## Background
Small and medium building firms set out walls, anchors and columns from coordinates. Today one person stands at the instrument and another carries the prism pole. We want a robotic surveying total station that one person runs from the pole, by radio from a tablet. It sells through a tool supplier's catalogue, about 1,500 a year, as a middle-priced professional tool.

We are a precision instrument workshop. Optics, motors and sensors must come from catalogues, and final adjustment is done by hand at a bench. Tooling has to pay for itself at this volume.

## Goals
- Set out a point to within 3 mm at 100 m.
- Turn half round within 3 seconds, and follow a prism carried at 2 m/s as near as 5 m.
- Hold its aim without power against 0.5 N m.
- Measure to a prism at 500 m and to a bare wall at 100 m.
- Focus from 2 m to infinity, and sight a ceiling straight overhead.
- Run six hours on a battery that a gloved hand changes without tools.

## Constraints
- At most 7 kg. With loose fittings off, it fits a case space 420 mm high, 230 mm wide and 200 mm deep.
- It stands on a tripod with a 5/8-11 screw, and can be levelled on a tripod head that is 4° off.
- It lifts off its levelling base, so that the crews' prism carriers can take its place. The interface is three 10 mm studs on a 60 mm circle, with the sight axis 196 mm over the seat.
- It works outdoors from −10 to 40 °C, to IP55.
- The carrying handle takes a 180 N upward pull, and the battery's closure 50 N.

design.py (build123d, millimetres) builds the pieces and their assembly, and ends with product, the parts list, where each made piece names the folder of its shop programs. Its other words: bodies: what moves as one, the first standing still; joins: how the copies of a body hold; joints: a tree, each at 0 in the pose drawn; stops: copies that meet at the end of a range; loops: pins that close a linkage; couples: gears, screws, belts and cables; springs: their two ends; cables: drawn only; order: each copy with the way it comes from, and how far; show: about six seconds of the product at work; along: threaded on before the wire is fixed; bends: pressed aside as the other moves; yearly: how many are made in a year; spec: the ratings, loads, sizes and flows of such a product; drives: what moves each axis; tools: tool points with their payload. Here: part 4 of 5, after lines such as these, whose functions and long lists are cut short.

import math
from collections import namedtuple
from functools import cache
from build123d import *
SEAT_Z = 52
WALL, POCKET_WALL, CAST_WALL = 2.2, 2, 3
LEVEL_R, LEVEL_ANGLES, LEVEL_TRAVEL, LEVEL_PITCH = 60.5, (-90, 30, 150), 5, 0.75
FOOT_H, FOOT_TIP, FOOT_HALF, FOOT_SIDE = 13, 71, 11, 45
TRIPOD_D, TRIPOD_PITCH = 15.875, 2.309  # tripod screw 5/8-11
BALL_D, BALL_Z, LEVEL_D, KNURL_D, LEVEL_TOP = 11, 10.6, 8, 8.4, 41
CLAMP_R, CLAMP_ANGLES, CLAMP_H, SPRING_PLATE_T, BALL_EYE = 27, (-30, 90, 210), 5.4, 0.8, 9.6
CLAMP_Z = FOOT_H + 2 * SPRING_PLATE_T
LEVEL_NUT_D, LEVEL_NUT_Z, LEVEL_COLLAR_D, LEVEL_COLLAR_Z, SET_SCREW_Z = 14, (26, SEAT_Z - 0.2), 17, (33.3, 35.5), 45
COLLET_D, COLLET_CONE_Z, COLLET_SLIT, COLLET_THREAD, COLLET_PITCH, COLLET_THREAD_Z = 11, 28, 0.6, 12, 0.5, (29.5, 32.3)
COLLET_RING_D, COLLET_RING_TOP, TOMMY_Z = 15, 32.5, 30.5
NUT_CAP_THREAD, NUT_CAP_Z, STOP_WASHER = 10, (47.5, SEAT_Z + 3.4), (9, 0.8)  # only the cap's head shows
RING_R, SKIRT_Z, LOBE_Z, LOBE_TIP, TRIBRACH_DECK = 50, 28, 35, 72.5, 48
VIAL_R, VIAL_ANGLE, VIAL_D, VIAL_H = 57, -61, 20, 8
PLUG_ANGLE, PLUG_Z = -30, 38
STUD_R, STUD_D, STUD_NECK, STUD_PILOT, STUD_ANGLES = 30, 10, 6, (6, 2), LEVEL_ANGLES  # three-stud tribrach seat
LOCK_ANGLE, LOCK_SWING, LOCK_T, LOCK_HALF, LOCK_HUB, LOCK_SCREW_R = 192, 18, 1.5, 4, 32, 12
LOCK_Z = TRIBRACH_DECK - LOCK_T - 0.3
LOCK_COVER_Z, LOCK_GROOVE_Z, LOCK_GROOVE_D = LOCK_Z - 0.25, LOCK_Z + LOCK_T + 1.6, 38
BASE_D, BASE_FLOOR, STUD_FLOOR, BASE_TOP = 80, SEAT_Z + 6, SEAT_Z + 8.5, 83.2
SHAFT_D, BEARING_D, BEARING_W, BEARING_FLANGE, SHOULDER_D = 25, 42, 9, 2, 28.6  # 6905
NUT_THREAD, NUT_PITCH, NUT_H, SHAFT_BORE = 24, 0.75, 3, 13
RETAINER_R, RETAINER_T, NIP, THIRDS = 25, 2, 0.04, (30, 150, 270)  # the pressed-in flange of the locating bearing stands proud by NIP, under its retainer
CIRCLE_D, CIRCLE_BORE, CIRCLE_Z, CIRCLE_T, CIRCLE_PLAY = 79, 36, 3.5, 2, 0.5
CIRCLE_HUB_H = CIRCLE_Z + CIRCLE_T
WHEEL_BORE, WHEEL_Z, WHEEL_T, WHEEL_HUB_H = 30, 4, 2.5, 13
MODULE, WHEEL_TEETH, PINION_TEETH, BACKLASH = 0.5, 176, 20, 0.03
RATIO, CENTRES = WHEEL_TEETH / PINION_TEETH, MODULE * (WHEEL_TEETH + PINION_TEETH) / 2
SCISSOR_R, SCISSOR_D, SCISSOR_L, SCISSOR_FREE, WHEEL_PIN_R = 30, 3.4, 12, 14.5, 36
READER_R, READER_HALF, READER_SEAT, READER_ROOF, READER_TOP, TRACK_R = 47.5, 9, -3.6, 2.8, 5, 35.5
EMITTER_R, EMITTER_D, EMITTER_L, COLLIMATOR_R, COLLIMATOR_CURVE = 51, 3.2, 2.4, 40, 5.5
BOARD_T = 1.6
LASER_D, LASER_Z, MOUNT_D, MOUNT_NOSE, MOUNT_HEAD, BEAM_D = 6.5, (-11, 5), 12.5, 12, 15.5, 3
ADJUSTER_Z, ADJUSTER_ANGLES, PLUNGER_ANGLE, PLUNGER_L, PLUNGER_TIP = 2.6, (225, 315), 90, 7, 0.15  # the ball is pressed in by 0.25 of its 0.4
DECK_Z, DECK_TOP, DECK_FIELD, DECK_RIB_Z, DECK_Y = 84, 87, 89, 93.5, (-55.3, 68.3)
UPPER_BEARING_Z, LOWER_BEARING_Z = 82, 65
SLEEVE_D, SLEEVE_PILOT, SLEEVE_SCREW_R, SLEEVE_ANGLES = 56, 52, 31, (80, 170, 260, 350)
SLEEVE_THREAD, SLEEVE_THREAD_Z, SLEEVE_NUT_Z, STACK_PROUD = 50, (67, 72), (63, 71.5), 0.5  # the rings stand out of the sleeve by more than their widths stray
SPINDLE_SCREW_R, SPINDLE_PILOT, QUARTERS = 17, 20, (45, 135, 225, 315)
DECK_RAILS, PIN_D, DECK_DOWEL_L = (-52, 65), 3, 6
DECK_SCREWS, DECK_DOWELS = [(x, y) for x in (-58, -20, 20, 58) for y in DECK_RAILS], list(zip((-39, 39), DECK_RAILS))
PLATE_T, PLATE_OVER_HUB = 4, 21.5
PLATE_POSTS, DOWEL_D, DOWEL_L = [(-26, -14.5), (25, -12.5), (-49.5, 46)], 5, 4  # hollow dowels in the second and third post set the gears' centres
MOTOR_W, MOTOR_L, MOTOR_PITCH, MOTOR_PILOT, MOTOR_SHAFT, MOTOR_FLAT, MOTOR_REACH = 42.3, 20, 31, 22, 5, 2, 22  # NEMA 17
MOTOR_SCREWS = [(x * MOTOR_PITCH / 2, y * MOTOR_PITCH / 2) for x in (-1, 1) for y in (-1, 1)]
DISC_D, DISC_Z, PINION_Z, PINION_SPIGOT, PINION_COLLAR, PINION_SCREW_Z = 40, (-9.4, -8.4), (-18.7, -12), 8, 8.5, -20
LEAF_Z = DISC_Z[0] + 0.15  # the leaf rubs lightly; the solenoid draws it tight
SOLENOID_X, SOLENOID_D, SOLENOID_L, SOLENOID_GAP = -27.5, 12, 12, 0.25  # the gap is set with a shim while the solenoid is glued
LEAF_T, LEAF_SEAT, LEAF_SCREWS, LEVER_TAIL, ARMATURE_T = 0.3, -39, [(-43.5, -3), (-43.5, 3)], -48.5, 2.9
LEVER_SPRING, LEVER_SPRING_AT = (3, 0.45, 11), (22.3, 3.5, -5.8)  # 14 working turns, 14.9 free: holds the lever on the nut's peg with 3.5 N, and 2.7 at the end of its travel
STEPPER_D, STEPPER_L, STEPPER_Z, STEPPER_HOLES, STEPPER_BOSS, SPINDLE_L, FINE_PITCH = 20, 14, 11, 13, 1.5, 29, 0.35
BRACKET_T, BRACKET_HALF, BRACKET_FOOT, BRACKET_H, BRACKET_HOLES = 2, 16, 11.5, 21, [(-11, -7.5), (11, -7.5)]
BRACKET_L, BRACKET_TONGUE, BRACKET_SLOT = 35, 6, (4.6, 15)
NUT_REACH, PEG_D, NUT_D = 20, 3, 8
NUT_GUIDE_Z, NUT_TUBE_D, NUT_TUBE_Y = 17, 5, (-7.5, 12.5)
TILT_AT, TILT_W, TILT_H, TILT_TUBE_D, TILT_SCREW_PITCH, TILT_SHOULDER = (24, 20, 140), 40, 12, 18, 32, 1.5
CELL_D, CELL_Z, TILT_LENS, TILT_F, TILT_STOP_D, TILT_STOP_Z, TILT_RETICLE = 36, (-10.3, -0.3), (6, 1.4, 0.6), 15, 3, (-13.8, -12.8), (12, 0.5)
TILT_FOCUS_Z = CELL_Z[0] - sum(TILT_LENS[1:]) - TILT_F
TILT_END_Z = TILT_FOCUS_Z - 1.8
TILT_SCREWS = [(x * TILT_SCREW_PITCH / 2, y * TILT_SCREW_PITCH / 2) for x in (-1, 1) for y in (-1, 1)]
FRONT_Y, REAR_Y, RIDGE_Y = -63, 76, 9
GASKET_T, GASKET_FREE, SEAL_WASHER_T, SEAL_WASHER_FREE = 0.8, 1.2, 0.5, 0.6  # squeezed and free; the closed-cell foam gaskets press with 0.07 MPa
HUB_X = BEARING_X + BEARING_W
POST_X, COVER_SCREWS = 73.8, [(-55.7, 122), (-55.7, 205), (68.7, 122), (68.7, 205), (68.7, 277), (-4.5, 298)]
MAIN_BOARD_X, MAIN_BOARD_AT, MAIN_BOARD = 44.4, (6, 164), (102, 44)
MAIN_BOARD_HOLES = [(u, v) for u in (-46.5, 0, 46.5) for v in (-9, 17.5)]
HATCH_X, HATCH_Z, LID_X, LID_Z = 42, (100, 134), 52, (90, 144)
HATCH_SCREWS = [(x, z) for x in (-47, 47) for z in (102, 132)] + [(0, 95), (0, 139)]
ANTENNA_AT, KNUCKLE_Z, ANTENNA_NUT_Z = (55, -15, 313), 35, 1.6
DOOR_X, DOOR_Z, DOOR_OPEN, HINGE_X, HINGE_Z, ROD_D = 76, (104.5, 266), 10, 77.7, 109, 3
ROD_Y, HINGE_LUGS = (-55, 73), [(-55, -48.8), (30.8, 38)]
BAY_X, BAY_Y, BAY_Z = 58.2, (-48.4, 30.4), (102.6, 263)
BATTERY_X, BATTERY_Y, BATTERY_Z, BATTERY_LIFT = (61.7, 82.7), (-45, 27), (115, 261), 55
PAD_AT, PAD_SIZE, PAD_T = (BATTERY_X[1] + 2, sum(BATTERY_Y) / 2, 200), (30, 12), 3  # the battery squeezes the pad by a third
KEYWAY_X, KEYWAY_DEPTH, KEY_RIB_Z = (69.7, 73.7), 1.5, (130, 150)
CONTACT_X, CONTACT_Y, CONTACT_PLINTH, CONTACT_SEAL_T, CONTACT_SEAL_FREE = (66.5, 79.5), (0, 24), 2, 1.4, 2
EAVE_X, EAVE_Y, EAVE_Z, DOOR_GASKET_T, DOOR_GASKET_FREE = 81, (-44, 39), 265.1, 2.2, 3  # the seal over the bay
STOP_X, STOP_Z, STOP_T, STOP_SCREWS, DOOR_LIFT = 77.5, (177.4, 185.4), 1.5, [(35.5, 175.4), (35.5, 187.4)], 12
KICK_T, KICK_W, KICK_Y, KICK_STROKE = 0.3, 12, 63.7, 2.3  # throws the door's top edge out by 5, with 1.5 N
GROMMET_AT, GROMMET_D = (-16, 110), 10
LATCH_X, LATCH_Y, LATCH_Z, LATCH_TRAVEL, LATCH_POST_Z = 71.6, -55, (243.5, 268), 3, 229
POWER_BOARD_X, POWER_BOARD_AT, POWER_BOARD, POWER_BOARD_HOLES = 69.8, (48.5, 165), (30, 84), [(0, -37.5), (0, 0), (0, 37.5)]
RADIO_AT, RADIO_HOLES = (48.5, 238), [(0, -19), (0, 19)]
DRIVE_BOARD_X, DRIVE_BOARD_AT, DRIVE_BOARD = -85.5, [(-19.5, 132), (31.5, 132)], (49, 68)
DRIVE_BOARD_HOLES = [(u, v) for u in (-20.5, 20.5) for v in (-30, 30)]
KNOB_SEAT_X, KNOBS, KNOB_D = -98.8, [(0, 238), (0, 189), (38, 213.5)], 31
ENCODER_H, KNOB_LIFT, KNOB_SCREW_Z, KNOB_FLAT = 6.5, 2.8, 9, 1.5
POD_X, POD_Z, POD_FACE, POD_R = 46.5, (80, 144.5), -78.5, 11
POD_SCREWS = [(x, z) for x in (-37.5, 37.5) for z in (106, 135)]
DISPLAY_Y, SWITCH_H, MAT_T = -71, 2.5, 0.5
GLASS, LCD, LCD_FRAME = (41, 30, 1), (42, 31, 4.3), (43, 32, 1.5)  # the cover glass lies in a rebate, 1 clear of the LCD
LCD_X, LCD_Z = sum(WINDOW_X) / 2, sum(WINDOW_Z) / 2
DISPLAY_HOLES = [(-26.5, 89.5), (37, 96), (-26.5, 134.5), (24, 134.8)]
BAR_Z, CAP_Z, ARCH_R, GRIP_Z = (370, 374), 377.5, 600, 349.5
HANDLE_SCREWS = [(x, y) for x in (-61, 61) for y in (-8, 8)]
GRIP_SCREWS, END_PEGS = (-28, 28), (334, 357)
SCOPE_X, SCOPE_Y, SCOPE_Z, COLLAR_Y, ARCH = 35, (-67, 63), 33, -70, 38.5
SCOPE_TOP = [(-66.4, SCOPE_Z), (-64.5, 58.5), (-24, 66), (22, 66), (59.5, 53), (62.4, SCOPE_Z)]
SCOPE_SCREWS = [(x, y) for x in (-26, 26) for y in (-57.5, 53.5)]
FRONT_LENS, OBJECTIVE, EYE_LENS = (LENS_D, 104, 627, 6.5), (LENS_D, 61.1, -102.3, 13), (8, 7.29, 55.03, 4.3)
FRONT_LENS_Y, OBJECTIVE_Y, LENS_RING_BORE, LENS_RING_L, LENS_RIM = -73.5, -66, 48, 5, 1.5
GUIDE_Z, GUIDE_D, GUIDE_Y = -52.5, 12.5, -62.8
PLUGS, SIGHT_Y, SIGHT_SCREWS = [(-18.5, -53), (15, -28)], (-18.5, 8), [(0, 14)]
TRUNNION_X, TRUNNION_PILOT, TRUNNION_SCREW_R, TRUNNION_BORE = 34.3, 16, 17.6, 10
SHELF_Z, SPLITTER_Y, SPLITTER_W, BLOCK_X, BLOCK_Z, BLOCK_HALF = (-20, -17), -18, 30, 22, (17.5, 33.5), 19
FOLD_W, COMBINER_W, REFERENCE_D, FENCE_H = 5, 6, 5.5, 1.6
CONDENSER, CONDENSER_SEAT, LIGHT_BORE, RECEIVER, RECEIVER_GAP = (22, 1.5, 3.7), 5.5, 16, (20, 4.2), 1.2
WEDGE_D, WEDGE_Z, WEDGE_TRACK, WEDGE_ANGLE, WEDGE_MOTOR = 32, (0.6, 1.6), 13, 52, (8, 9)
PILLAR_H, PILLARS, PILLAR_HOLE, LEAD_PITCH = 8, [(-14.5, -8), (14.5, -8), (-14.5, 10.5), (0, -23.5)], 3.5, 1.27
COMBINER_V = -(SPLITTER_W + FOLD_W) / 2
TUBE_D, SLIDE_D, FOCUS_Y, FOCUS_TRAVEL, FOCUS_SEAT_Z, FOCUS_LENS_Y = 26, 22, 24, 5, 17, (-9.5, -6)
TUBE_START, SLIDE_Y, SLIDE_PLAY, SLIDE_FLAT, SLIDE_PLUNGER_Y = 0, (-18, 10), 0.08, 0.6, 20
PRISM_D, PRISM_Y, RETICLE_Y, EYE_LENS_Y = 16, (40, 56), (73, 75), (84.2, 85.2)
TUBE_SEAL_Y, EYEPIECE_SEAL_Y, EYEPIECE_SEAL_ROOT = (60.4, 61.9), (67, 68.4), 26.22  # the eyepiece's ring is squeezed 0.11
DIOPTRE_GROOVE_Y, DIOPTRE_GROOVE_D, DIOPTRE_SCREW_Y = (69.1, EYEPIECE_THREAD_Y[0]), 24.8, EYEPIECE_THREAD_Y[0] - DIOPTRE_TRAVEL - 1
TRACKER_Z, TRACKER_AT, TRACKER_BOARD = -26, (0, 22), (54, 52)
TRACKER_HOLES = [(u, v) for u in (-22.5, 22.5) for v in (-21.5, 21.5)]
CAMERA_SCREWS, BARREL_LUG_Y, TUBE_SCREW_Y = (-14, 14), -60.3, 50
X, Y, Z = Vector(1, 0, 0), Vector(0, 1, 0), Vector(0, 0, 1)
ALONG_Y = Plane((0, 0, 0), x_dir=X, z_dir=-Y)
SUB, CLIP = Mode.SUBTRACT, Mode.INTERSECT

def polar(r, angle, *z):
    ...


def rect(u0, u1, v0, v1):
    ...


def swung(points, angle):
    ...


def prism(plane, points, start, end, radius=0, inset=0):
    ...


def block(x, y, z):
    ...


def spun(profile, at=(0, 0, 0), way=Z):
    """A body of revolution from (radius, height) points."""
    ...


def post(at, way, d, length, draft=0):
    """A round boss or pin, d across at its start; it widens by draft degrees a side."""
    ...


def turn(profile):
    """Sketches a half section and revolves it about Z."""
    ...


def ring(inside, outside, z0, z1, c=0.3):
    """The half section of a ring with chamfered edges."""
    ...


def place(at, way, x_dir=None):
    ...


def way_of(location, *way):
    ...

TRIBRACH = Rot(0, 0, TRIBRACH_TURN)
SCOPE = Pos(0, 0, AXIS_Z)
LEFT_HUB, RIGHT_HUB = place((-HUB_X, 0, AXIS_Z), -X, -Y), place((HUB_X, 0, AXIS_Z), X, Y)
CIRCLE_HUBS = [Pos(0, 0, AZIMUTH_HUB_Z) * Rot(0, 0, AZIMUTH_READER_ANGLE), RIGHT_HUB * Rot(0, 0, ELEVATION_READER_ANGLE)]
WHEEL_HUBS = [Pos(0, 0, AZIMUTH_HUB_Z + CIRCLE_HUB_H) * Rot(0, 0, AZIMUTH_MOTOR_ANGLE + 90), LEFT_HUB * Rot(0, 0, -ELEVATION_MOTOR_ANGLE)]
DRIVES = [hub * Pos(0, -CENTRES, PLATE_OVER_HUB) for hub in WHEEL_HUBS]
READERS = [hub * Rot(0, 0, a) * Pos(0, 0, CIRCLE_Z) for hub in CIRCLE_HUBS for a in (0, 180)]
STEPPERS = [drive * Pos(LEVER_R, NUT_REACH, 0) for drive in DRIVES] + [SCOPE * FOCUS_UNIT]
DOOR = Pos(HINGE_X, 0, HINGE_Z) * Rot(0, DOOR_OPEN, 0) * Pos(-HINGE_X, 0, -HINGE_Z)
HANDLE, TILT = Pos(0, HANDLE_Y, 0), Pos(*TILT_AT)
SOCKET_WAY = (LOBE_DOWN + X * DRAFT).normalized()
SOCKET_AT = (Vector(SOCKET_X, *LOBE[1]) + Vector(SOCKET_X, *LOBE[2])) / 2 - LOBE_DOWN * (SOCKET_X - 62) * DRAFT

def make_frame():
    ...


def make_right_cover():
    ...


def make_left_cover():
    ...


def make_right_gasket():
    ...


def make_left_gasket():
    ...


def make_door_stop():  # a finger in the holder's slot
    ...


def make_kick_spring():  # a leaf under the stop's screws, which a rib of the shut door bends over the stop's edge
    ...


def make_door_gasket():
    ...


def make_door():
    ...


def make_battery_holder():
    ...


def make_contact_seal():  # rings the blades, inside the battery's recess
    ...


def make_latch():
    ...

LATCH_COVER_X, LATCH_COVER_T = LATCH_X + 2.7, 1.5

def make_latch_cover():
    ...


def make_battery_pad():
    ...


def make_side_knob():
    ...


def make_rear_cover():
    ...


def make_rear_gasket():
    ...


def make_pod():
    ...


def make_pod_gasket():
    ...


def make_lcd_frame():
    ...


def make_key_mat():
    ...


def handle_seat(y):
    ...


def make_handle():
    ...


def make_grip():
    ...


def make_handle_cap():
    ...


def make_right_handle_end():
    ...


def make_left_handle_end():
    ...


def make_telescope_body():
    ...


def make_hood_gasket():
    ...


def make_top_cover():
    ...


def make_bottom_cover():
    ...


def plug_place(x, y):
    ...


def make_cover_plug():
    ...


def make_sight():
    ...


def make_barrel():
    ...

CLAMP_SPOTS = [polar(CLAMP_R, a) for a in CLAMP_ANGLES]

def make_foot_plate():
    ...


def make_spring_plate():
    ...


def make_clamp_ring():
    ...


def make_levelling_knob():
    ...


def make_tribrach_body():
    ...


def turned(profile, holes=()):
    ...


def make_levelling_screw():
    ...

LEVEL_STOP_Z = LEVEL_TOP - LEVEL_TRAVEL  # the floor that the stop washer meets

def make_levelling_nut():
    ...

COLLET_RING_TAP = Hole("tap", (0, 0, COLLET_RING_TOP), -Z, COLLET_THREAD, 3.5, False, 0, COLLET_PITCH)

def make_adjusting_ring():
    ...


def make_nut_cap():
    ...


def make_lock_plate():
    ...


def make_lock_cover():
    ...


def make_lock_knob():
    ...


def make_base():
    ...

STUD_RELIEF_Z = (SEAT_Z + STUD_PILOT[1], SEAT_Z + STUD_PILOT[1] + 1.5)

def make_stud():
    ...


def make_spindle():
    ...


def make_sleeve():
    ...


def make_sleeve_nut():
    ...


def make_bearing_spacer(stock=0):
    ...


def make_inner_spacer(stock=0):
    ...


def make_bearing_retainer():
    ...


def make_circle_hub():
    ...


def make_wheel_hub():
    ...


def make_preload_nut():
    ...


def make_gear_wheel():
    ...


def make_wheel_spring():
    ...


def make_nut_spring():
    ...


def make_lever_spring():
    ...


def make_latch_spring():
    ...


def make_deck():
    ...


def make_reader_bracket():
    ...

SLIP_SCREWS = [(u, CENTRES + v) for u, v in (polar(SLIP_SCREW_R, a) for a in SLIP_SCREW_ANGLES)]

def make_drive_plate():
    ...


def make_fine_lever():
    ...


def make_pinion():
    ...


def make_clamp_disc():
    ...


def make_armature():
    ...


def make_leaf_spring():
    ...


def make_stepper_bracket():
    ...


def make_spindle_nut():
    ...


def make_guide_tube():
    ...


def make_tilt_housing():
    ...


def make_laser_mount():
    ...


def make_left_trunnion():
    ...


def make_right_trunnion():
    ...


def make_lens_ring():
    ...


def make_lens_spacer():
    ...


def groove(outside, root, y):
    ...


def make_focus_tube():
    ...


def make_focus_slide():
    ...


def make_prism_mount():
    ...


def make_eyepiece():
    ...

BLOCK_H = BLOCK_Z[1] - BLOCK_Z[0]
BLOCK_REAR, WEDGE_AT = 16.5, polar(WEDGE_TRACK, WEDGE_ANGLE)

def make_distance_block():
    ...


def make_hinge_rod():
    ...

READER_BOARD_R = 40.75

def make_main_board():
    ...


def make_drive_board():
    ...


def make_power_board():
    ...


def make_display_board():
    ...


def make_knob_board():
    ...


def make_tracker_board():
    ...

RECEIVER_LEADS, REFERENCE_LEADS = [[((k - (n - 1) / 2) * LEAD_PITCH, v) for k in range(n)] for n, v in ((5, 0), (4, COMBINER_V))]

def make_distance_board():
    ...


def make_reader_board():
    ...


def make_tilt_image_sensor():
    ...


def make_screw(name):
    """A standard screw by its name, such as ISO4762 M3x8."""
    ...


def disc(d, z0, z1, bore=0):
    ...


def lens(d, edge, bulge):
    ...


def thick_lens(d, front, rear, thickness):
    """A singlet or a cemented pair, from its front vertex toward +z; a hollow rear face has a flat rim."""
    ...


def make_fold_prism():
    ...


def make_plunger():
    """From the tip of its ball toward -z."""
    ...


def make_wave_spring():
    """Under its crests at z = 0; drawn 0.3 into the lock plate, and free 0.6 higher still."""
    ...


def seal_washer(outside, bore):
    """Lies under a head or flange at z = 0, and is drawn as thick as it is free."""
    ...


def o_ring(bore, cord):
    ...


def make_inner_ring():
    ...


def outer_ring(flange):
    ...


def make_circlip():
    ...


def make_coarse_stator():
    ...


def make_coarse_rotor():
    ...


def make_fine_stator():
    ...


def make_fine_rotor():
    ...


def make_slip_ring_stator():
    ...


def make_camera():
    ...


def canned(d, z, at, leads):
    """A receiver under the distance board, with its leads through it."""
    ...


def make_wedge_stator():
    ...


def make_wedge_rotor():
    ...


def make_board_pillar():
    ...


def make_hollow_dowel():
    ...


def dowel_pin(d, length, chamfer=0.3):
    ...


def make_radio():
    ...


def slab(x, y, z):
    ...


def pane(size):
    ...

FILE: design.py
BLADES, BLADE_Z = [4 + 4 * k for k in range(5)], BATTERY_Z[0] + CONTACT_PLINTH + CONTACT_SEAL_T
BATTERY_PLUG_AT = (71.5, -2, 110)  # its back


def make_battery():
    (x0, x1), (y0, y1), (z0, z1) = BATTERY_X, BATTERY_Y, BATTERY_Z
    with BuildPart() as battery:
        add(block(BATTERY_X, BATTERY_Y, BATTERY_Z))
        fillet(battery.edges(), 2.5)
        for y in (y0 + 4, y0 + 24):  # grip channels
            add(prism(Plane.YZ, rect(y, y + 5, z0 + 20, z1 - 9), x1 - 1.3, x1 + 1, 2.4), mode=SUB)
        add([block((x1 - 8, x1 + 1), y, (z1 - 7, z1 + 1)) for y in ((y0 - 1, y0 + 3), (y1 - 3, y1 + 1))]
            + [block((x1 - 3, x1 + 1), (y0 + 27, y0 + 35), (z1 - 5, z1 + 1))], mode=SUB)
        add(block(KEYWAY_X, (y0 - 1, y0 + KEYWAY_DEPTH), (z0 - 1, z0 + 68)), mode=SUB)
        add([block((x0 + 3, x0 + 8), (y0 + 26, y0 + 56), (z1 - 1.5, z1 + 1)), spun(rect(4, 5, -0.6, 1), (x0 + 11, y0 + 17, z1))], mode=SUB)  # charge display and its button
        add([post((x0 + 12, y0 + 30 + 9 * k, z1 - 0.5), Z, 1.4, 1) for k in range(4)], mode=SUB)  # its lamps
        add(prism(Plane.XY, rect(*CONTACT_X, *CONTACT_Y), z0 - 1, BLADE_Z, inset=-0.3), mode=SUB)
        add([block((69.5, 76.5), (y - 0.4, y + 0.4), (z0, BLADE_Z + 5.5)) for y in BLADES], mode=SUB)
    return battery.part


def make_battery_plug():
    x, y, z = BATTERY_PLUG_AT
    with BuildPart() as body:
        add([block((x - 2.6, x + 2.6), (y, y + 14), (z - 2, z + 2)), block((x - 3.2, x), (y + 6, y + 14), (z - 0.5, z + 0.5))])  # with its key
    return body.part


def make_battery_contact():
    (x, y, z), floor = BATTERY_PLUG_AT, BATTERY_Z[0]
    with BuildPart() as contact:  # its plinth keeps the blades over any water on the holder's floor
        add([block(CONTACT_X, CONTACT_Y, (floor - 2.4, floor + CONTACT_PLINTH)), block((x - 4, x + 3.6), (y + 6, y + 22), (z - 3, floor - 2))])
        add([block((70, 76), (v - 0.4, v + 0.4), (floor, BLADE_Z + 5)) for v in BLADES])
        add(make_battery_plug(), mode=SUB)
    return contact.part


def hex_nut(across, bore, height):
    with BuildPart() as nut:
        with BuildSketch():
            RegularPolygon(across / 2, 6, major_radius=False)
            Circle(bore / 2, mode=SUB)
        extrude(amount=height)
    return nut.part


def make_encoder_body():
    with BuildPart() as encoder:
        add([block((-6, 6), (-6, 6), (-ENCODER_H, 0)), post((0, 0, 0), Z, 7, 5)])
        add(post((0, 0, -3), Z, 5.1, 9), mode=SUB)
    return encoder.part


def make_encoder_shaft():
    with BuildPart() as shaft:
        turn([(0, -2.9), (2.5, -2.9), (2.5, 5.5), (3, 5.5), (3, 14.5), (2.5, 15), (0, 15)])
        add(block((-4, 4), (1.5, 4), (8, 16)), mode=SUB)
    return shaft.part


def make_antenna_socket():
    with BuildPart() as socket:
        add([post((0, 0, -7.5), Z, 6.35, 17.5), hex_nut(8, 3, ANTENNA_NUT_Z - 0.1)])
    return socket.part


def make_antenna_foot():
    with BuildPart() as foot:
        turn([(3.175, ANTENNA_NUT_Z), (4.8, ANTENNA_NUT_Z), (6.6, 3.2), (6.6, 5), (7.4, 5.5), *groove(7.4, 6.9, (8.4, 9)), *groove(7.4, 6.9, (12, 12.6)), (7.4, 15.5), (6.9, 16),
            (6.9, KNUCKLE_Z - 7), (0, KNUCKLE_Z - 7), (0, 10.5), (3.175, 10.5)])
        add([post(polar(7.7, a, 5.2), Z, 1.4, 11) for a in range(0, 360, 20)], mode=SUB)
        add([block((-2.5, 2.5), (-4, 4), (KNUCKLE_Z - 8, KNUCKLE_Z)), post((-2.5, 0, KNUCKLE_Z), X, 8, 5), post((-7, 0, KNUCKLE_Z), X, 2.5, 14)])
        add([post((s * 6.95, 0, KNUCKLE_Z), X * s, 4, 0.4, -40) for s in (-1, 1)])  # heads of the knuckle's rivet
    return foot.part


def make_antenna_whip():
    with BuildPart() as whip:
        turn([(0, -6.9), (6.9, -6.9), (6.9, 30), (6.5, 30.4), (6.8, 30.8), (6.6, 35), (6.2, 35.4), (6.5, 35.8), (4.6, 68), (3, 68.5), (2.8, 96), (2.5, 96.4),
            (2.8, 96.8), (2.8, 105.5, 2), (0, 105.5)])
        add([block((-2.55, 2.55), (-8, 8), (-8, 7)), post((-8, 0, 0), X, 2.55, 16)], mode=SUB)
        add(block((-8, 8), (-8, 8), (-8, 0)) - post((-8, 0, 0), X, 13.8, 16), mode=SUB)
    return whip.part


def make_power_socket():
    with BuildPart() as socket:  # a spanner holds it by its flange
        turn([(0, -9), (4, -9), (4, 0), (4.5, 0), (4.5, 6), (3.3, 6), (3.3, 1), (0, 1)])
        add(hex_nut(11, 8, 2))
    return socket.part


def make_vial():
    return turned([(0, 0), (VIAL_D / 2, 0), (VIAL_D / 2, VIAL_H - 0.4), (9.4, VIAL_H), (8, VIAL_H), (8, VIAL_H - 0.6), (4.4, VIAL_H - 0.4), (4.2, VIAL_H - 0.6),
        (4, VIAL_H - 0.4), (0, VIAL_H - 0.3)])


def make_breather():
    with BuildPart() as vent:
        turn([(0, 0), (2.1, 0), (2.1, -5), (2.75, -5), (3.4, -WALL - 0.1), (2.95, -WALL - 0.1), (2.95, 0), (5, 0), (5, 1.5), (0, 2)])
        add([prism(Plane.XY, swung(rect(-4, 4, -0.7, 0.7), a), -6, -0.3) for a in (0, 90)], mode=SUB)
    return vent.part


def make_grommet():
    r, w = GROMMET_D / 2, POCKET_WALL
    return turned([(2.5, -1), (r + 0.7, -1), (r + 1.2, -0.5), (r + 1.2, 0), (r + 0.02, 0), (r + 0.02, w), (r + 1.2, w), (r + 1.2, w + 0.5), (r + 0.7, w + 1),
        (2.5, w + 1), (1.5, w / 2 + 0.2), (1.5, w / 2 - 0.2)])


def make_dome_plug():
    with BuildPart() as plug:
        turn([(0, 0), (5, 0), (5, -7), (5.7, -7), (6.3, -4.4), (5.95, -4.4), (5.95, 0), (9, 0), (9, 0.8), (5, 3.3, 10), (0, 3.3)])
        add([prism(Plane.XY, swung(rect(-7, 7, -1.2, 1.2), a), -8, -0.3) for a in (0, 60, 120)], mode=SUB)
    return plug.part


# ---- Where the copies stand
def on(location, points, z, way=Z):
    """Places at (u, v, z) in a unit, with their own z along way."""
    return [location * place((u, v, z), way) for u, v in points]


def ringed(radius, angles):
    return [polar(radius, a) for a in angles]


HOME, FLIP = Location(), Rot(180, 0, 0)
AHEAD = SCOPE * Rot(-90, 0, 0)  # z along the sight line, toward the eyepiece
LEVELS = [TRIBRACH * Rot(0, 0, a) * Pos(LEVEL_R, 0, 0) for a in LEVEL_ANGLES]
BEARINGS = [Pos(0, 0, LOWER_BEARING_Z), Pos(0, 0, UPPER_BEARING_Z), RIGHT_HUB * Pos(0, 0, -BEARING_W)]
TRUNNIONS = [hub * Pos(0, 0, TRUNNION_X - HUB_X) for hub in (LEFT_HUB, RIGHT_HUB)]
PLUMMET, SLIP_RING = [drive * Pos(0, CENTRES, 0) for drive in DRIVES]
FINE_MOTORS = [unit * Pos(0, 0, STEPPER_Z) * Rot(-90, 0, 0) for unit in STEPPERS]
BLOCK = SCOPE * Pos(0, SPLITTER_Y, BLOCK_Z[0])
MOUNTS = [PLUMMET] + [BLOCK * place((s * BLOCK_HALF, COMBINER_V, BLOCK_H / 2), X * s, Y * -s) for s in (-1, 1)]  # plummet, distance meter, tracker
PLUNGERS = [m * place(polar(LASER_D / 2, PLUNGER_ANGLE, ADJUSTER_Z), -Vector(polar(1, PLUNGER_ANGLE))) for m in MOUNTS] + [SCOPE * Pos(0, SLIDE_PLUNGER_Y, (SLIDE_PLAY - SLIDE_D) / 2)]
TILT_BOARD = TILT * Pos(0, 0, TILT_END_Z - BOARD_T)
NUT_SEATS, WEDGE = [unit * Pos(0, -NUT_REACH, 0) for unit in STEPPERS], BLOCK * Pos(*WEDGE_AT, BLOCK_H)
EMITTERS = [r * place((EMITTER_R, 0, (READER_ROOF + READER_TOP) / 2), X) for r in READERS]
ROTORS = [drive * Rot(0, 0, 180 / PINION_TEETH) for drive in DRIVES]
ENCODERS = [place((KNOB_SEAT_X, y, z), -X, Y) for y, z in KNOBS]
SOCKET = place(SOCKET_AT + SOCKET_WAY * SEAL_WASHER_T, SOCKET_WAY, X)
ANTENNA = Pos(*ANTENNA_AT)
FACING_FRONT = lambda y: Location(ALONG_Y.offset(-y))
MAIN = place((MAIN_BOARD_X, *MAIN_BOARD_AT), X, Y)
DRIVE_BOARDS = [place((DRIVE_BOARD_X, y, z), X, Y) for y, z in DRIVE_BOARD_AT]
POWER, RADIO = place((POWER_BOARD_X, *POWER_BOARD_AT), -X, -Y), place((POWER_BOARD_X, *RADIO_AT), -X, -Y)
KNOB_PANEL = place((KNOB_SEAT_X + ENCODER_H + BOARD_T, 0, 0), -X, -Y)
DISPLAY = FACING_FRONT(DISPLAY_Y + BOARD_T)
TRACKER = SCOPE * Pos(*TRACKER_AT, TRACKER_Z) * FLIP
DISTANCE = BLOCK * Pos(0, 0, BLOCK_H + PILLAR_H)
READER_BOARDS = [r * Pos(READER_BOARD_R, 0, READER_SEAT) for r in READERS]
LATCH_SPRING_AT = Vector(LATCH_X + 2.8, LATCH_Y, LATCH_Z[0] + 2.1)

# Screws in metal go in with medium thread locker, the deck screws with thread sealant
SCREWS = {
    "Clamp ring screw": ("ISO10642 M4x12", on(TRIBRACH, CLAMP_SPOTS, CLAMP_Z + CLAMP_H)),
    "Nut set screw": ("ISO4026 M3x5", [p * place((LEVEL_NUT_D / 2 + 4.985, 0, SET_SCREW_Z), X) for p in LEVELS]),
    "Level stop screw": ("ISO4762 M3x6", [p * Pos(0, 0, LEVEL_TOP + STOP_WASHER[1]) for p in LEVELS]),
    "Lock screw": ("ISO4762 M2.5x5", on(TRIBRACH, ringed(LOCK_SCREW_R, THIRDS), LOCK_COVER_Z - LOCK_T, -Z)),
    "Spindle screw": ("ISO10642 M4x10", on(TRIBRACH, ringed(SPINDLE_SCREW_R, QUARTERS), SEAT_Z, -Z)),
    "Sleeve screw": ("ISO4762 M3x8", on(HOME, ringed(SLEEVE_SCREW_R, SLEEVE_ANGLES), DECK_FIELD)),
    "Retainer screw": ("ISO10642 M2.5x6", on(LEFT_HUB, ringed(RETAINER_R, THIRDS), RETAINER_T)),
    "Reader screw": ("ISO4762 M2.5x5", [r * Pos(READER_R, v, READER_SEAT + BOARD_T) for r in READERS for v in (-READER_HALF, READER_HALF)]),
    "Motor screw": ("ISO10642 M3x8", [p for d in DRIVES for p in on(d, MOTOR_SCREWS, -PLATE_T, -Z)]),
    "Pinion set screw": ("ISO4026 M2x3", [r * place((0, -MOTOR_FLAT - 3, PINION_SCREW_Z), -Y) for r in ROTORS]),
    "Leaf screw": ("ISO4762 M2x5", [p for d in DRIVES for p in on(d, LEAF_SCREWS, LEAF_Z - LEAF_T, -Z)]),
    "Armature screw": ("ISO4762 M2x3", [p for d in DRIVES for p in on(d, [(SOLENOID_X, 0)], LEAF_Z - LEAF_T, -Z)]),
    "Adjusting screw": ("ISO4026 M2x4", [m * place(polar(LASER_D / 2 + 4, a, ADJUSTER_Z), polar(1, a, 0)) for m in MOUNTS for a in ADJUSTER_ANGLES]),
    "Dioptre stop screw": ("ISO4026 M2x3", [AHEAD * place((0, DIOPTRE_GROOVE_D / 2 + 3.2, DIOPTRE_SCREW_Y), Y)]),
    "Stepper screw": ("ISO4762 M2x3", [m * Pos(s * STEPPER_HOLES, 0, 0.8) for m in FINE_MOTORS for s in (-1, 1)]),
    "Bracket screw": ("ISO4762 M2.5x6", [p for unit in STEPPERS for p in on(unit, BRACKET_HOLES, BRACKET_T)]),
    "Plate screw": ("ISO4762 M3x12", [p for d in DRIVES for p in on(d, PLATE_POSTS, 0)]),
    "Tilt screw": ("ISO4762 M2.5x16", on(TILT, TILT_SCREWS, -TILT_H, -Z)),
    "Slip ring screw": ("ISO4762 M2x6", on(DRIVES[1], SLIP_SCREWS, 2)),
    "Trunnion screw": ("ISO10642 M2.5x8", [p for t in TRUNNIONS for p in on(t, ringed(TRUNNION_SCREW_R, QUARTERS), 2.6)]),
    "Optics set screw": ("ISO4026 M3x4", [SCOPE * place((0, TUBE_SCREW_Y, -TUBE_D / 2 - 3.985), -Z)]),
    "Block screw": ("ISO4762 M3x16", on(BLOCK, [(-BLOCK_X, 0), (BLOCK_X, 0)], BLOCK_H - 10)),
    "Camera screw": ("ISO4762 M2x4", on(SCOPE, [(x, SPLITTER_Y) for x in CAMERA_SCREWS], SHELF_Z[0] - 4.5, -Z)),
    "Telescope board screw": ("ISO7045 M2.5x5", on(DISTANCE, PILLARS, BOARD_T + 0.5) + on(TRACKER, TRACKER_HOLES, BOARD_T)),
    "Hood screw": ("ISO4762 M2x6", [p for s in (1, -1) for p in on(SCOPE, SCOPE_SCREWS, s * (SCOPE_Z + 2 + SEAL_WASHER_T), Z * s)]),
    "Sight screw": ("TAPPING 2.2x6.5", on(SCOPE, SIGHT_SCREWS, SCOPE_TOP[2][1] + 1.6)),
    "Main board screw": ("ISO7045 M2.5x5", on(MAIN, MAIN_BOARD_HOLES, BOARD_T)),
    "Drive board screw": ("TAPPING 2.2x6", [p for b in DRIVE_BOARDS for p in on(b, DRIVE_BOARD_HOLES, BOARD_T)]),
    "Power board screw": ("TAPPING 2.2x6", on(POWER, POWER_BOARD_HOLES, BOARD_T) + on(RADIO, RADIO_HOLES, BOARD_T)),
    "Display screw": ("TAPPING 2.2x6.5", on(DISPLAY, DISPLAY_HOLES, 0, -Z)),
    "Pod screw": ("TAPPING 2.9x13", [place((x, FRONT_Y + CAST_WALL + 0.32, z), Y) for x, z in POD_SCREWS]),
    "Deck screw": ("ISO7045 M3x8", on(HOME, DECK_SCREWS, DECK_Z, -Z)),
    "Cover screw": ("ISO7045 M3x8", [place((s * (POST_X + WALL + SEAL_WASHER_T), y, z), X * s) for s in (1, -1) for y, z in COVER_SCREWS]),
    "Hatch screw": ("ISO7045 M2.5x8", [place((x, REAR_Y + 3 + SEAL_WASHER_T, z), Y) for x, z in HATCH_SCREWS]),

    "Knob set screw": ("ISO4026 M3x6", [e * place((0, KNOB_FLAT + 6, KNOB_LIFT + KNOB_SCREW_Z), Y) for e in ENCODERS]),
    "Stop screw": ("TAPPING 2.2x6.5", [place((STOP_X + STOP_T + KICK_T, y, z), X) for y, z in STOP_SCREWS]),
    "Latch screw": ("TAPPING 2.2x6.5", [place((LATCH_COVER_X + LATCH_COVER_T, LATCH_Y, LATCH_POST_Z), X)]),
    "Handle screw": ("ISO4762 M4x10", [HANDLE * Pos(x, y, handle_seat(y)) for x, y in HANDLE_SCREWS]),
    "Grip screw": ("TAPPING 2.9x9.5", on(HANDLE, [(x, 0) for x in GRIP_SCREWS], BAR_Z[1] - 2.4)),
}


def each(places, shape):
    return [p * shape for p in places]


def screws(name):
    return each(SCREWS[name][1], make_screw(SCREWS[name][0]))


if __name__ == "__main__":
    assembly = Compound(children=[
        TRIBRACH * make_foot_plate(),  # Foot plate-1
        *each([TRIBRACH * Pos(0, 0, FOOT_H + k * SPRING_PLATE_T) for k in (0, 1)], make_spring_plate()),  # Spring plate
        TRIBRACH * Pos(0, 0, CLAMP_Z) * make_clamp_ring(),  # Clamp ring-1
        *each(LEVELS, make_levelling_screw()),  # Levelling screw
        *each(LEVELS, make_levelling_knob()),  # Levelling knob
        *each(LEVELS, make_levelling_nut()),  # Levelling nut
        *each(LEVELS, make_adjusting_ring()),  # Adjusting ring
        *each([p * Rot(0, 0, 100) for p in LEVELS], make_nut_cap()),  # Nut cap
        *each(LEVELS, disc(STOP_WASHER[0], LEVEL_TOP, LEVEL_TOP + STOP_WASHER[1], 3.2)),  # Level stop washer
        TRIBRACH * make_tribrach_body(),  # Tribrach body-1
        TRIBRACH * Pos(*polar(VIAL_R, VIAL_ANGLE, SEAT_Z - VIAL_H + 1)) * make_vial(),  # Vial-1
        TRIBRACH * place(polar(RING_R + 0.39, PLUG_ANGLE, PLUG_Z), polar(1, PLUG_ANGLE, 0)) * make_dome_plug(),  # Dome plug-1
        TRIBRACH * Pos(0, 0, LOCK_Z) * make_lock_plate(),  # Lock plate-1
        TRIBRACH * Rot(0, 0, LOCK_ANGLE) * Pos(0, 0, LOCK_Z + LOCK_T / 2) * make_lock_knob(),  # Lock knob-1
        Pos(0, 0, LOCK_GROOVE_Z) * make_wave_spring(),  # Lock friction ring-1
        TRIBRACH * Pos(0, 0, LOCK_COVER_Z - LOCK_T) * make_lock_cover(),  # Lock cover-1
        TRIBRACH * make_base(),  # Base-1
        *each(on(TRIBRACH, ringed(STUD_R, STUD_ANGLES), 0), make_stud()),  # Stud
        TRIBRACH * make_spindle(),  # Spindle-1
        disc(SHAFT_BORE - 0.06, SEAT_Z + 1.5, SEAT_Z + 3),  # Plummet window-1
        make_sleeve(),  # Sleeve-1
        make_sleeve_nut(),  # Sleeve nut-1
        *each(BEARINGS, make_inner_ring()),  # Bearing inner ring
        *each(BEARINGS, outer_ring(False)),  # Bearing outer ring
        LEFT_HUB * Pos(0, 0, -BEARING_W) * make_inner_ring(),  # Locating inner ring-1
        LEFT_HUB * Pos(0, 0, -BEARING_W) * outer_ring(True),  # Locating outer ring-1
        Pos(0, 0, LOWER_BEARING_Z + BEARING_W) * make_bearing_spacer(),  # Bearing spacer-1
        Pos(0, 0, LOWER_BEARING_Z + BEARING_W) * make_inner_spacer(),  # Inner spacer-1
        LEFT_HUB * make_bearing_retainer(),  # Bearing retainer-1
        make_deck(),  # Deck-1
        *each(on(HOME, DECK_DOWELS, DECK_Z), dowel_pin(PIN_D, DECK_DOWEL_L)),  # Deck dowel
        *each(CIRCLE_HUBS, make_circle_hub()),  # Circle hub
        *each(CIRCLE_HUBS, disc(CIRCLE_D, CIRCLE_Z, CIRCLE_Z + CIRCLE_T, CIRCLE_BORE)),  # Code circle
        *each(READER_BOARDS, make_reader_board()),  # Reader board
        *each(READERS, make_reader_bracket()),  # Reader bracket
        *each(EMITTERS, disc(EMITTER_D, 0, EMITTER_L)),  # Emitter
        *each(WHEEL_HUBS, make_wheel_hub()),  # Wheel hub
        *each([h * p for h in WHEEL_HUBS for p in (Pos(0, 0, WHEEL_Z), Pos(0, 0, WHEEL_Z + 2 * WHEEL_T) * FLIP)], make_gear_wheel()),  # Gear wheel
        *each([h * place((s * SCISSOR_R, -SCISSOR_L / 2, WHEEL_Z + WHEEL_T), Y) for h in WHEEL_HUBS for s in (-1, 1)], make_wheel_spring()),  # Wheel spring
        *each([h * Pos(0, -WHEEL_PIN_R, WHEEL_Z) for h in WHEEL_HUBS], dowel_pin(2, 6, 0.2)),  # Wheel pin
        *each([h * Pos(0, 0, WHEEL_Z + 2 * WHEEL_T + 0.05) for h in WHEEL_HUBS], make_circlip()),  # Circlip
        *each([h * Pos(0, 0, WHEEL_HUB_H) for h in WHEEL_HUBS] + [RIGHT_HUB * Pos(0, 0, CIRCLE_HUB_H)], make_preload_nut()),  # Preload nut
        *each(DRIVES, make_drive_plate()),  # Drive plate
        *each([p for d in DRIVES for p in on(d, PLATE_POSTS[1:], -PLATE_T)], make_hollow_dowel()),  # Plate dowel
        *each(DRIVES, make_coarse_stator()),  # Coarse stator
        *each(ROTORS, make_coarse_rotor()),  # Coarse rotor
        *each(ROTORS, make_pinion()),  # Pinion
        *each(DRIVES, make_clamp_disc()),  # Clamp disc
        *each(DRIVES, make_fine_lever()),  # Fine lever
        *each([d * place(LEVER_SPRING_AT, Y) for d in DRIVES], make_lever_spring()),  # Lever spring
        *each([d * Pos(SOLENOID_X, 0, LEAF_Z + ARMATURE_T + SOLENOID_GAP) for d in DRIVES], disc(SOLENOID_D - 0.04, 0, SOLENOID_L)),  # Clamp solenoid
        *each([d * Pos(0, 0, LEAF_Z - LEAF_T) for d in DRIVES], make_leaf_spring()),  # Leaf spring
        *each([d * Pos(SOLENOID_X, 0, LEAF_Z) for d in DRIVES], make_armature()),  # Armature
        *each(STEPPERS, make_stepper_bracket()),  # Stepper bracket
        *each(FINE_MOTORS, make_fine_stator()),  # Fine stator
        *each(FINE_MOTORS, make_fine_rotor()),  # Fine rotor
        *each(NUT_SEATS, make_spindle_nut()),  # Spindle nut
        *each([seat * place((0, 0, NUT_GUIDE_Z), Y) for seat in NUT_SEATS], make_guide_tube()),  # Guide tube
        *each([unit * place((0, -BRACKET_L, NUT_GUIDE_Z), Y) for unit in STEPPERS], dowel_pin(PIN_D, BRACKET_L)),  # Guide rod
        *each([m * Pos(0, 0, NUT_D / 2 - NUT_REACH) for m in FINE_MOTORS], make_nut_spring()),  # Nut spring
        *each(MOUNTS, make_laser_mount()),  # Laser mount
        *each(PLUNGERS, make_plunger()),  # Plunger
        MOUNTS[0] * disc(LASER_D, *LASER_Z),  # Laser plummet-1
        TILT * make_tilt_housing(),  # Tilt housing-1
        TILT_BOARD * make_tilt_image_sensor(),  # Tilt image sensor-1
        TILT * Pos(0, 0, TILT_FOCUS_Z) * disc(TILT_RETICLE[0], 0, TILT_RETICLE[1]),  # Tilt reticle-1
        TILT * Pos(0, 0, CELL_Z[0]) * FLIP * lens(*TILT_LENS),  # Tilt lens-1
        TILT * disc(CELL_D, *CELL_Z),  # Oil cell-1
        make_frame(),  # Frame-1
        TRUNNIONS[0] * make_left_trunnion(),  # Left trunnion-1
        TRUNNIONS[1] * make_right_trunnion(),  # Right trunnion-1
        SLIP_RING * make_slip_ring_stator(),  # Slip ring stator-1
        SLIP_RING * disc(7.96, -26, -4.1, 4),  # Slip ring rotor-1
        SLIP_RING * turned(ring(7.7, TRUNNION_BORE + 0.3, -26, -22)),  # Slip ring sleeve-1
        SCOPE * make_telescope_body(),  # Telescope body-1
        AHEAD * make_barrel(),  # Barrel-1
        AHEAD * Pos(0, 0, OBJECTIVE_Y) * thick_lens(*OBJECTIVE),  # Objective-1
        AHEAD * make_lens_spacer(),  # Lens spacer-1
        AHEAD * Pos(0, 0, FRONT_LENS_Y) * thick_lens(*FRONT_LENS),  # Front lens-1
        AHEAD * make_lens_ring(),  # Lens ring-1
        AHEAD * make_focus_tube(),  # Focus tube-1
        AHEAD * Pos(0, 0, sum(TUBE_SEAL_Y) / 2) * o_ring(24.5, 1),  # Tube seal-1
        AHEAD * Pos(0, 0, sum(EYEPIECE_SEAL_Y) / 2) * o_ring(26, 1),  # Eyepiece seal-1
        AHEAD * Pos(0, 0, FOCUS_Y) * make_focus_slide(),  # Focus slide-1
        AHEAD * Pos(0, 0, FOCUS_Y) * disc(16, *FOCUS_LENS_Y),  # Focus lens-1
        AHEAD * make_prism_mount(),  # Prism mount-1
        AHEAD * disc(PRISM_D, *PRISM_Y),  # Erecting prism-1
        AHEAD * disc(SLIDE_D - 0.06, *RETICLE_Y),  # Reticle-1
        AHEAD * make_eyepiece(),  # Eyepiece-1
        *each([AHEAD * Pos(0, 0, EYE_LENS_Y[1]), AHEAD * Pos(0, 0, EYE_LENS_Y[0]) * FLIP], thick_lens(*EYE_LENS)),  # Eyepiece lens
        SCOPE * Pos(0, SPLITTER_Y, 0) * slab(*[(-SPLITTER_W / 2, SPLITTER_W / 2)] * 3),  # Beam splitter-1
        BLOCK * make_distance_block(),  # Distance block-1
        MOUNTS[1] * disc(LASER_D, *LASER_Z),  # Distance laser-1
        MOUNTS[2] * disc(LASER_D, *LASER_Z),  # Tracker laser-1
        BLOCK * Pos(0, COMBINER_V, BLOCK_H / 2) * slab(*[(-COMBINER_W / 2, COMBINER_W / 2)] * 3),  # Laser combiner-1
        SCOPE * Pos(0, SPLITTER_Y + COMBINER_V, 0) * make_fold_prism(),  # Fold prism-1
        *each(on(BLOCK, [(-BLOCK_X, 0), (BLOCK_X, 0)], 0), make_hollow_dowel()),  # Block dowel
        BLOCK * Pos(0, 0, CONDENSER_SEAT) * FLIP * lens(*CONDENSER),  # Condenser-1
        WEDGE * make_wedge_stator(),  # Wedge stator-1
        WEDGE * make_wedge_rotor(),  # Wedge rotor-1
        WEDGE * disc(WEDGE_D, *WEDGE_Z, 3),  # Grey wedge-1
        DISTANCE * canned(RECEIVER[0], (-RECEIVER_GAP - RECEIVER[1], -RECEIVER_GAP), (0, 0), RECEIVER_LEADS),  # Receiver-1
        DISTANCE * disc(RECEIVER[0], -RECEIVER_GAP, 0, 10.5),  # Receiver spacer-1
        DISTANCE * canned(REFERENCE_D - 0.04, (-PILLAR_H - 4.5, -PILLAR_H), (0, COMBINER_V), REFERENCE_LEADS),  # Reference receiver-1
        *each(on(BLOCK, PILLARS, BLOCK_H), make_board_pillar()),  # Board pillar
        *each(on(DISTANCE, PILLARS, BOARD_T), disc(6, 0, 0.5, 2.7)),  # Board washer
        DISTANCE * make_distance_board(),  # Distance board-1
        SCOPE * Pos(0, SPLITTER_Y, SHELF_Z[0] - 3) * make_camera(),  # Tracker camera-1
        TRACKER * make_tracker_board(),  # Tracker board-1
        *each([SCOPE, SCOPE * Rot(0, 180, 0)], make_hood_gasket()),  # Hood gasket
        SCOPE * make_top_cover(),  # Top cover-1
        SCOPE * make_bottom_cover(),  # Bottom cover-1
        SCOPE * place((0, GUIDE_Y + 15, GUIDE_Z), -Y) * lens(GUIDE_D - 0.04, 15, 1),  # Guide light-1
        *each([SCOPE * plug_place(*p) for p in PLUGS], make_cover_plug()),  # Cover plug
        SCOPE * Pos(0, 0, SCOPE_TOP[2][1]) * make_sight(),  # Sight-1
        SCOPE * place((0, SIGHT_Y[1], SCOPE_TOP[2][1] + 5.2), -Y) * lens(6, SIGHT_Y[1] - SIGHT_Y[0], 0.8),  # Sight collimator-1
        MAIN * make_main_board(),  # Main board-1
        make_pod(),  # Pod-1
        FACING_FRONT(FRONT_Y) * make_pod_gasket(),  # Pod gasket-1
        make_key_mat(),  # Key mat-1
        DISPLAY * make_display_board(),  # Display board-1
        DISPLAY * Pos(LCD_X, LCD_Z, BOARD_T) * pane(LCD),  # LCD-1
        FACING_FRONT(POD_FACE + WALL) * Pos(LCD_X, LCD_Z, 0) * pane(GLASS),  # Display window-1
        FACING_FRONT(POD_FACE + WALL + LCD_FRAME[2]) * Pos(LCD_X, LCD_Z, 0) * make_lcd_frame(),  # LCD frame-1
        make_rear_cover(),  # Rear cover-1
        FACING_FRONT(REAR_Y + GASKET_FREE) * make_rear_gasket(),  # Rear gasket-1
        place((0, REAR_Y + 6, sum(LID_Z) / 2), Y) * make_breather(),  # Breather-1
        make_left_cover(),  # Left cover-1
        make_left_gasket(),  # Left gasket-1
        *each(DRIVE_BOARDS, make_drive_board()),  # Drive board
        KNOB_PANEL * make_knob_board(),  # Knob board-1
        *each(ENCODERS, make_encoder_body()),  # Encoder body
        *each(ENCODERS, make_encoder_shaft()),  # Encoder shaft
        *each([e * Pos(0, 0, WALL + SEAL_WASHER_T) for e in ENCODERS], seal_washer(10.5, 7)),  # Encoder seal
        *each([e * Pos(0, 0, WALL + SEAL_WASHER_T) for e in ENCODERS], hex_nut(10, 7, 2)),  # Encoder nut
        *each([e * Pos(0, 0, KNOB_LIFT) for e in ENCODERS], make_side_knob()),  # Side knob
        make_right_cover(),  # Right cover-1
        make_right_gasket(),  # Right gasket-1
        place((STOP_X, 0, 0), X, Y) * make_door_stop(),  # Door stop-1
        place((STOP_X + STOP_T, 0, 0), X, Y) * make_kick_spring(),  # Kick spring-1
        place((EAVE_X, sum(EAVE_Y) / 2, EAVE_Z), X, Y) * make_door_gasket(),  # Door gasket-1
        place((BAY_X - POCKET_WALL, *GROMMET_AT), X) * make_grommet(),  # Grommet-1
        POWER * make_power_board(),  # Power board-1
        RADIO * make_radio(),  # Radio-1
        SOCKET * make_power_socket(),  # Power socket-1
        SOCKET * seal_washer(11, 8),  # Socket seal-1
        SOCKET * Pos(0, 0, -SEAL_WASHER_T - WALL - 2) * hex_nut(10, 8, 2),  # Socket nut-1
        DOOR * place(PAD_AT, -X, Z) * make_battery_pad(),  # Battery pad-1
        place((HINGE_X, 0, HINGE_Z), Y, X) * make_hinge_rod(),  # Hinge rod-1
        DOOR * make_door(),  # Door-1
        DOOR * make_battery_holder(),  # Battery holder-1
        DOOR * make_battery_contact(),  # Battery contact-1
        DOOR * make_battery_plug(),  # Battery plug-1
        DOOR * Pos(0, 0, BATTERY_Z[0] + CONTACT_PLINTH) * make_contact_seal(),  # Contact seal-1
        DOOR * Pos(0, 0, BATTERY_LIFT) * make_battery(),  # Battery-1
        make_latch(),  # Latch-1
        Pos(LATCH_SPRING_AT) * make_latch_spring(),  # Latch spring-1
        place((LATCH_COVER_X, 0, 0), X, Y) * make_latch_cover(),  # Latch cover-1
        HANDLE * make_handle(),  # Handle-1
        HANDLE * make_grip(),  # Grip-1
        HANDLE * make_handle_cap(),  # Handle cap-1
        HANDLE * make_right_handle_end(),  # Right handle end-1
        HANDLE * make_left_handle_end(),  # Left handle end-1
        ANTENNA * make_antenna_socket(),  # Antenna socket-1
        ANTENNA * seal_washer(9.5, 6.35),  # Antenna seal-1
        ANTENNA * make_antenna_foot(),  # Antenna foot-1
        ANTENNA * Pos(0, 0, KNUCKLE_Z) * make_antenna_whip(),  # Antenna whip-1
        *each(SCREWS["Cover screw"][1], disc(5.7, -SEAL_WASHER_T, 0, 3)),  # Cover screw seal
        *each(SCREWS["Hatch screw"][1], disc(5.2, -SEAL_WASHER_T, 0, 2.5)),  # Hatch screw seal
        *each(SCREWS["Hood screw"][1], disc(4, -SEAL_WASHER_T, 0, 2)),  # Hood screw seal
        *screws("Clamp ring screw"),  # Clamp ring screw
        *screws("Nut set screw"),  # Nut set screw
        *screws("Level stop screw"),  # Level stop screw
        *screws("Lock screw"),  # Lock screw
        *screws("Spindle screw"),  # Spindle screw
        *screws("Sleeve screw"),  # Sleeve screw
        *screws("Retainer screw"),  # Retainer screw
        *screws("Reader screw"),  # Reader screw
        *screws("Motor screw"),  # Motor screw
        *screws("Pinion set screw"),  # Pinion set screw
        *screws("Leaf screw"),  # Leaf screw
        *screws("Armature screw"),  # Armature screw
        *screws("Adjusting screw"),  # Adjusting screw
        *screws("Dioptre stop screw"),  # Dioptre stop screw
        *screws("Stepper screw"),  # Stepper screw
        *screws("Bracket screw"),  # Bracket screw
        *screws("Plate screw"),  # Plate screw
        *screws("Tilt screw"),  # Tilt screw
        *screws("Slip ring screw"),  # Slip ring screw
        *screws("Trunnion screw"),  # Trunnion screw
        *screws("Optics set screw"),  # Optics set screw
        *screws("Block screw"),  # Block screw
        *screws("Camera screw"),  # Camera screw
        *screws("Telescope board screw"),  # Telescope board screw
        *screws("Hood screw"),  # Hood screw
        *screws("Sight screw"),  # Sight screw
        *screws("Main board screw"),  # Main board screw
        *screws("Drive board screw"),  # Drive board screw
        *screws("Power board screw"),  # Power board screw
        *screws("Display screw"),  # Display screw
        *screws("Pod screw"),  # Pod screw
        *screws("Deck screw"),  # Deck screw
        *screws("Cover screw"),  # Cover screw
        *screws("Hatch screw"),  # Hatch screw
        *screws("Knob set screw"),  # Knob set screw
        *screws("Stop screw"),  # Stop screw
        *screws("Latch screw"),  # Latch screw
        *screws("Handle screw"),  # Handle screw
        *screws("Grip screw"),  # Grip screw
    ])


# ---- The product
def copies(name, *numbers):
    """copies("Stud", 3): the first three; copies("Stud", 2, 3): from the second to the third."""
    first, last = (1, *numbers)[-2:]
    return [f"{name}-{k}" for k in range(first, last + 1)]


def ones(names, k=1):
    return [f"{name}-{k}" for name in names.split(", ")]


def share(name, k, count):
    """The k-th lot of count copies."""
    return copies(name, (k - 1) * count + 1, k * count)


def xyz(v):
    return [round(c, 4) for c in Vector(v)]


def thread(male, d, pitch, start, end):
    return {"male": male, "d": d, "pitch": pitch, "from": xyz(start), "to": xyz(end)}


def made(names, material, finish, **more):
    return {name: {"folder": name.lower().replace(" ", "_"), "material": material, "finish": finish, **more} for name in names.split(", ")}


def bought(name, material, finish, grams, **more):
    return {"bought": name, "material": material, "finish": finish, "grams": grams, **more}


def put(what, way=None, travel=40, **more):
    step = {"put": [what] if isinstance(what, str) else what, **more}
    return step | ({"from": xyz(way), "travel": travel} if way is not None else {})


def along(what, *moves):
    return put(what, path=[xyz(m) for m in moves])


def group(name, *steps):
    return {"group": name, "steps": list(steps)}


def drive_in(name, first=1, last=None):
    places = SCREWS[name][1]
    return put(copies(name, first, last or len(places)), way_of(places[first - 1], 0, 0, 1), 25)


def joint(name, kind, parent, child, location, way=(0, 0, 1), **more):
    return {"name": name, "type": kind, "on": parent, "moves": child, "at": xyz(location.position), "axis": xyz(way_of(location, *way)), **more}


ANODISED = "black anodised"
RED, RED_PAINT, DARK, BLACK, BLACK_PAINT = "#d92f2a plastic", "#d92f2a paint", "#36383c plastic", "#1c1d20 plastic", "#1e2024 paint"
COARSE_MOTOR = "NEMA stepper motor 17, 42 x 20, D shaft 5, 0.14 N m, 1 A, 3.5 ohm, 0.9 deg"
FINE_MOTOR = "can stepper motor 20 mm, 7.5 deg, 4 mN m, 0.2 A, ball bearing, spindle M3x0.35"
WEDGE_STEPPER = "micro stepper motor 8 x 9, 18 deg, 0.3 mN m, 5 V 0.1 A, with a brass hub"
BALL_BEARING, FLANGED_BEARING = "sealed precision ball bearing 6905-2RS, 25 x 42 x 9", "sealed flanged precision ball bearing F6905-2RS, 25 x 42 x 9"
CAPSULE, KNOB_ENCODER, WHIP = "capsule slip ring 12.4 mm, 6 ways, 2 A", "rotary encoder 11 mm, no detents, 20 pulses, sealed shaft 15, surface mount", "swivel antenna 2.4 GHz, SMA"
BLADE_CONNECTOR = "battery blade connector, 5 ways, 7 A, with a sealed, keyed plug"
FINE_THREAD = lambda male, d, z0, z1: thread(male, d, NUT_PITCH, (0, 0, z0), (0, 0, z1))
SHAFT_THREAD = lambda z: {"threads": [FINE_THREAD(True, NUT_THREAD, z, z + NUT_H + 0.3)]}

PIECES = {
    **made("Frame, Deck, Telescope body, Handle", "aluminium A380", RED_PAINT), **made("Tribrach body", "aluminium A380", BLACK_PAINT),
    **made("Foot plate", "aluminium A380", BLACK_PAINT, threads=[thread(False, TRIPOD_D, TRIPOD_PITCH, (0, 0, 0), (0, 0, FOOT_H))]),
    **made("Left cover, Right cover, Rear cover, Pod, Door, Battery holder, Top cover, Bottom cover", "PC-ABS", RED),
    **made("Grip, Left handle end, Right handle end, Side knob", "PC-ABS", DARK), **made("Lock knob", "PC-ABS", BLACK),
    **made("Sight", "PC", BLACK), **made("Reader bracket", "PC", "clear"),
    **made("Levelling knob", "PA6", BLACK), **made("Latch", "acetal (POM)", BLACK), **made("Cover plug, Handle cap", "TPE", DARK),
    **made("Key mat", "silicone", "black rubber"),
    **made("Left gasket, Right gasket, Hood gasket", "rubber EPDM", "black rubber"),
    **made("Battery pad, Door gasket, Contact seal, Pod gasket, Rear gasket, LCD frame", "foam", "black foam"),
    **made("Spring plate", "stainless spring steel 301", "blackened steel", flexible=True),
    **made("Lock plate, Door stop", "stainless spring steel 301", "stainless steel"), **made("Kick spring", "stainless spring steel 301", "stainless steel", flexible=True),
    **made("Latch cover", "stainless spring steel 301", RED_PAINT), **made("Armature", "free-cutting steel 11SMnPb30", "zinc steel"),
    **made("Lock cover, Bearing retainer, Stepper bracket", "stainless steel 304", "stainless steel"),
    **made("Leaf spring", "spring steel", "blackened steel", flexible=True),
    **made("Wheel spring, Nut spring, Lever spring, Latch spring", "stainless steel 304", "stainless steel"),
    **made("Clamp ring, Base, Tilt housing, Distance block, Prism mount, Laser mount, Lens spacer", "aluminium 6061-T6", ANODISED),
    **made("Drive plate, Fine lever", "aluminium 6061-T6", "aluminium"),
    **made("Bearing spacer, Inner spacer, Wheel hub, Pinion, Clamp disc", "stainless steel 303", "stainless steel"), **made("Circle hub", "stainless steel 420", "stainless steel"),

    **made("Sleeve", "stainless steel 303", "stainless steel", threads=[FINE_THREAD(True, SLEEVE_THREAD, *SLEEVE_THREAD_Z)]),
    **made("Sleeve nut", "brass C360", "brass", threads=[FINE_THREAD(False, SLEEVE_THREAD, LOWER_BEARING_Z, SLEEVE_NUT_Z[1])]),
    **made("Hinge rod", "stainless steel 303", "stainless steel", threads=[thread(True, ROD_D, 0.5, (0, 0, ROD_Y[0]), (0, 0, HINGE_LUGS[0][1] + 0.5))]),
    **made("Gear wheel, Focus slide", "brass C360", "brass"),
    **made("Spindle nut, Guide tube", "phosphor bronze", "bronze"),
    **made("Stud", "stainless steel 303", "stainless steel", threads=[thread(True, 5, 0.8, (0, 0, STUD_RELIEF_Z[1]), (0, 0, STUD_FLOOR - 0.2))]),
    **made("Levelling screw", "stainless steel 303", "stainless steel", threads=[FINE_THREAD(True, LEVEL_D, 22.3, LEVEL_TOP)]),
    **made("Levelling nut", "nickel silver", "nickel",
        threads=[FINE_THREAD(False, LEVEL_D, LEVEL_NUT_Z[0], LEVEL_STOP_Z), FINE_THREAD(False, NUT_CAP_THREAD, LEVEL_NUT_Z[1] - 6, LEVEL_NUT_Z[1]),
            thread(True, COLLET_THREAD, COLLET_PITCH, *[(0, 0, z) for z in COLLET_THREAD_Z])]),
    **made("Adjusting ring", "nickel silver", "nickel",
        threads=[thread(False, COLLET_THREAD, COLLET_PITCH, (0, 0, COLLET_RING_TOP - COLLET_RING_TAP.depth), COLLET_RING_TAP.at)]),
    **made("Nut cap", "nickel silver", "nickel", threads=[FINE_THREAD(True, NUT_CAP_THREAD, NUT_CAP_Z[0], SEAT_Z - 1.2)]),
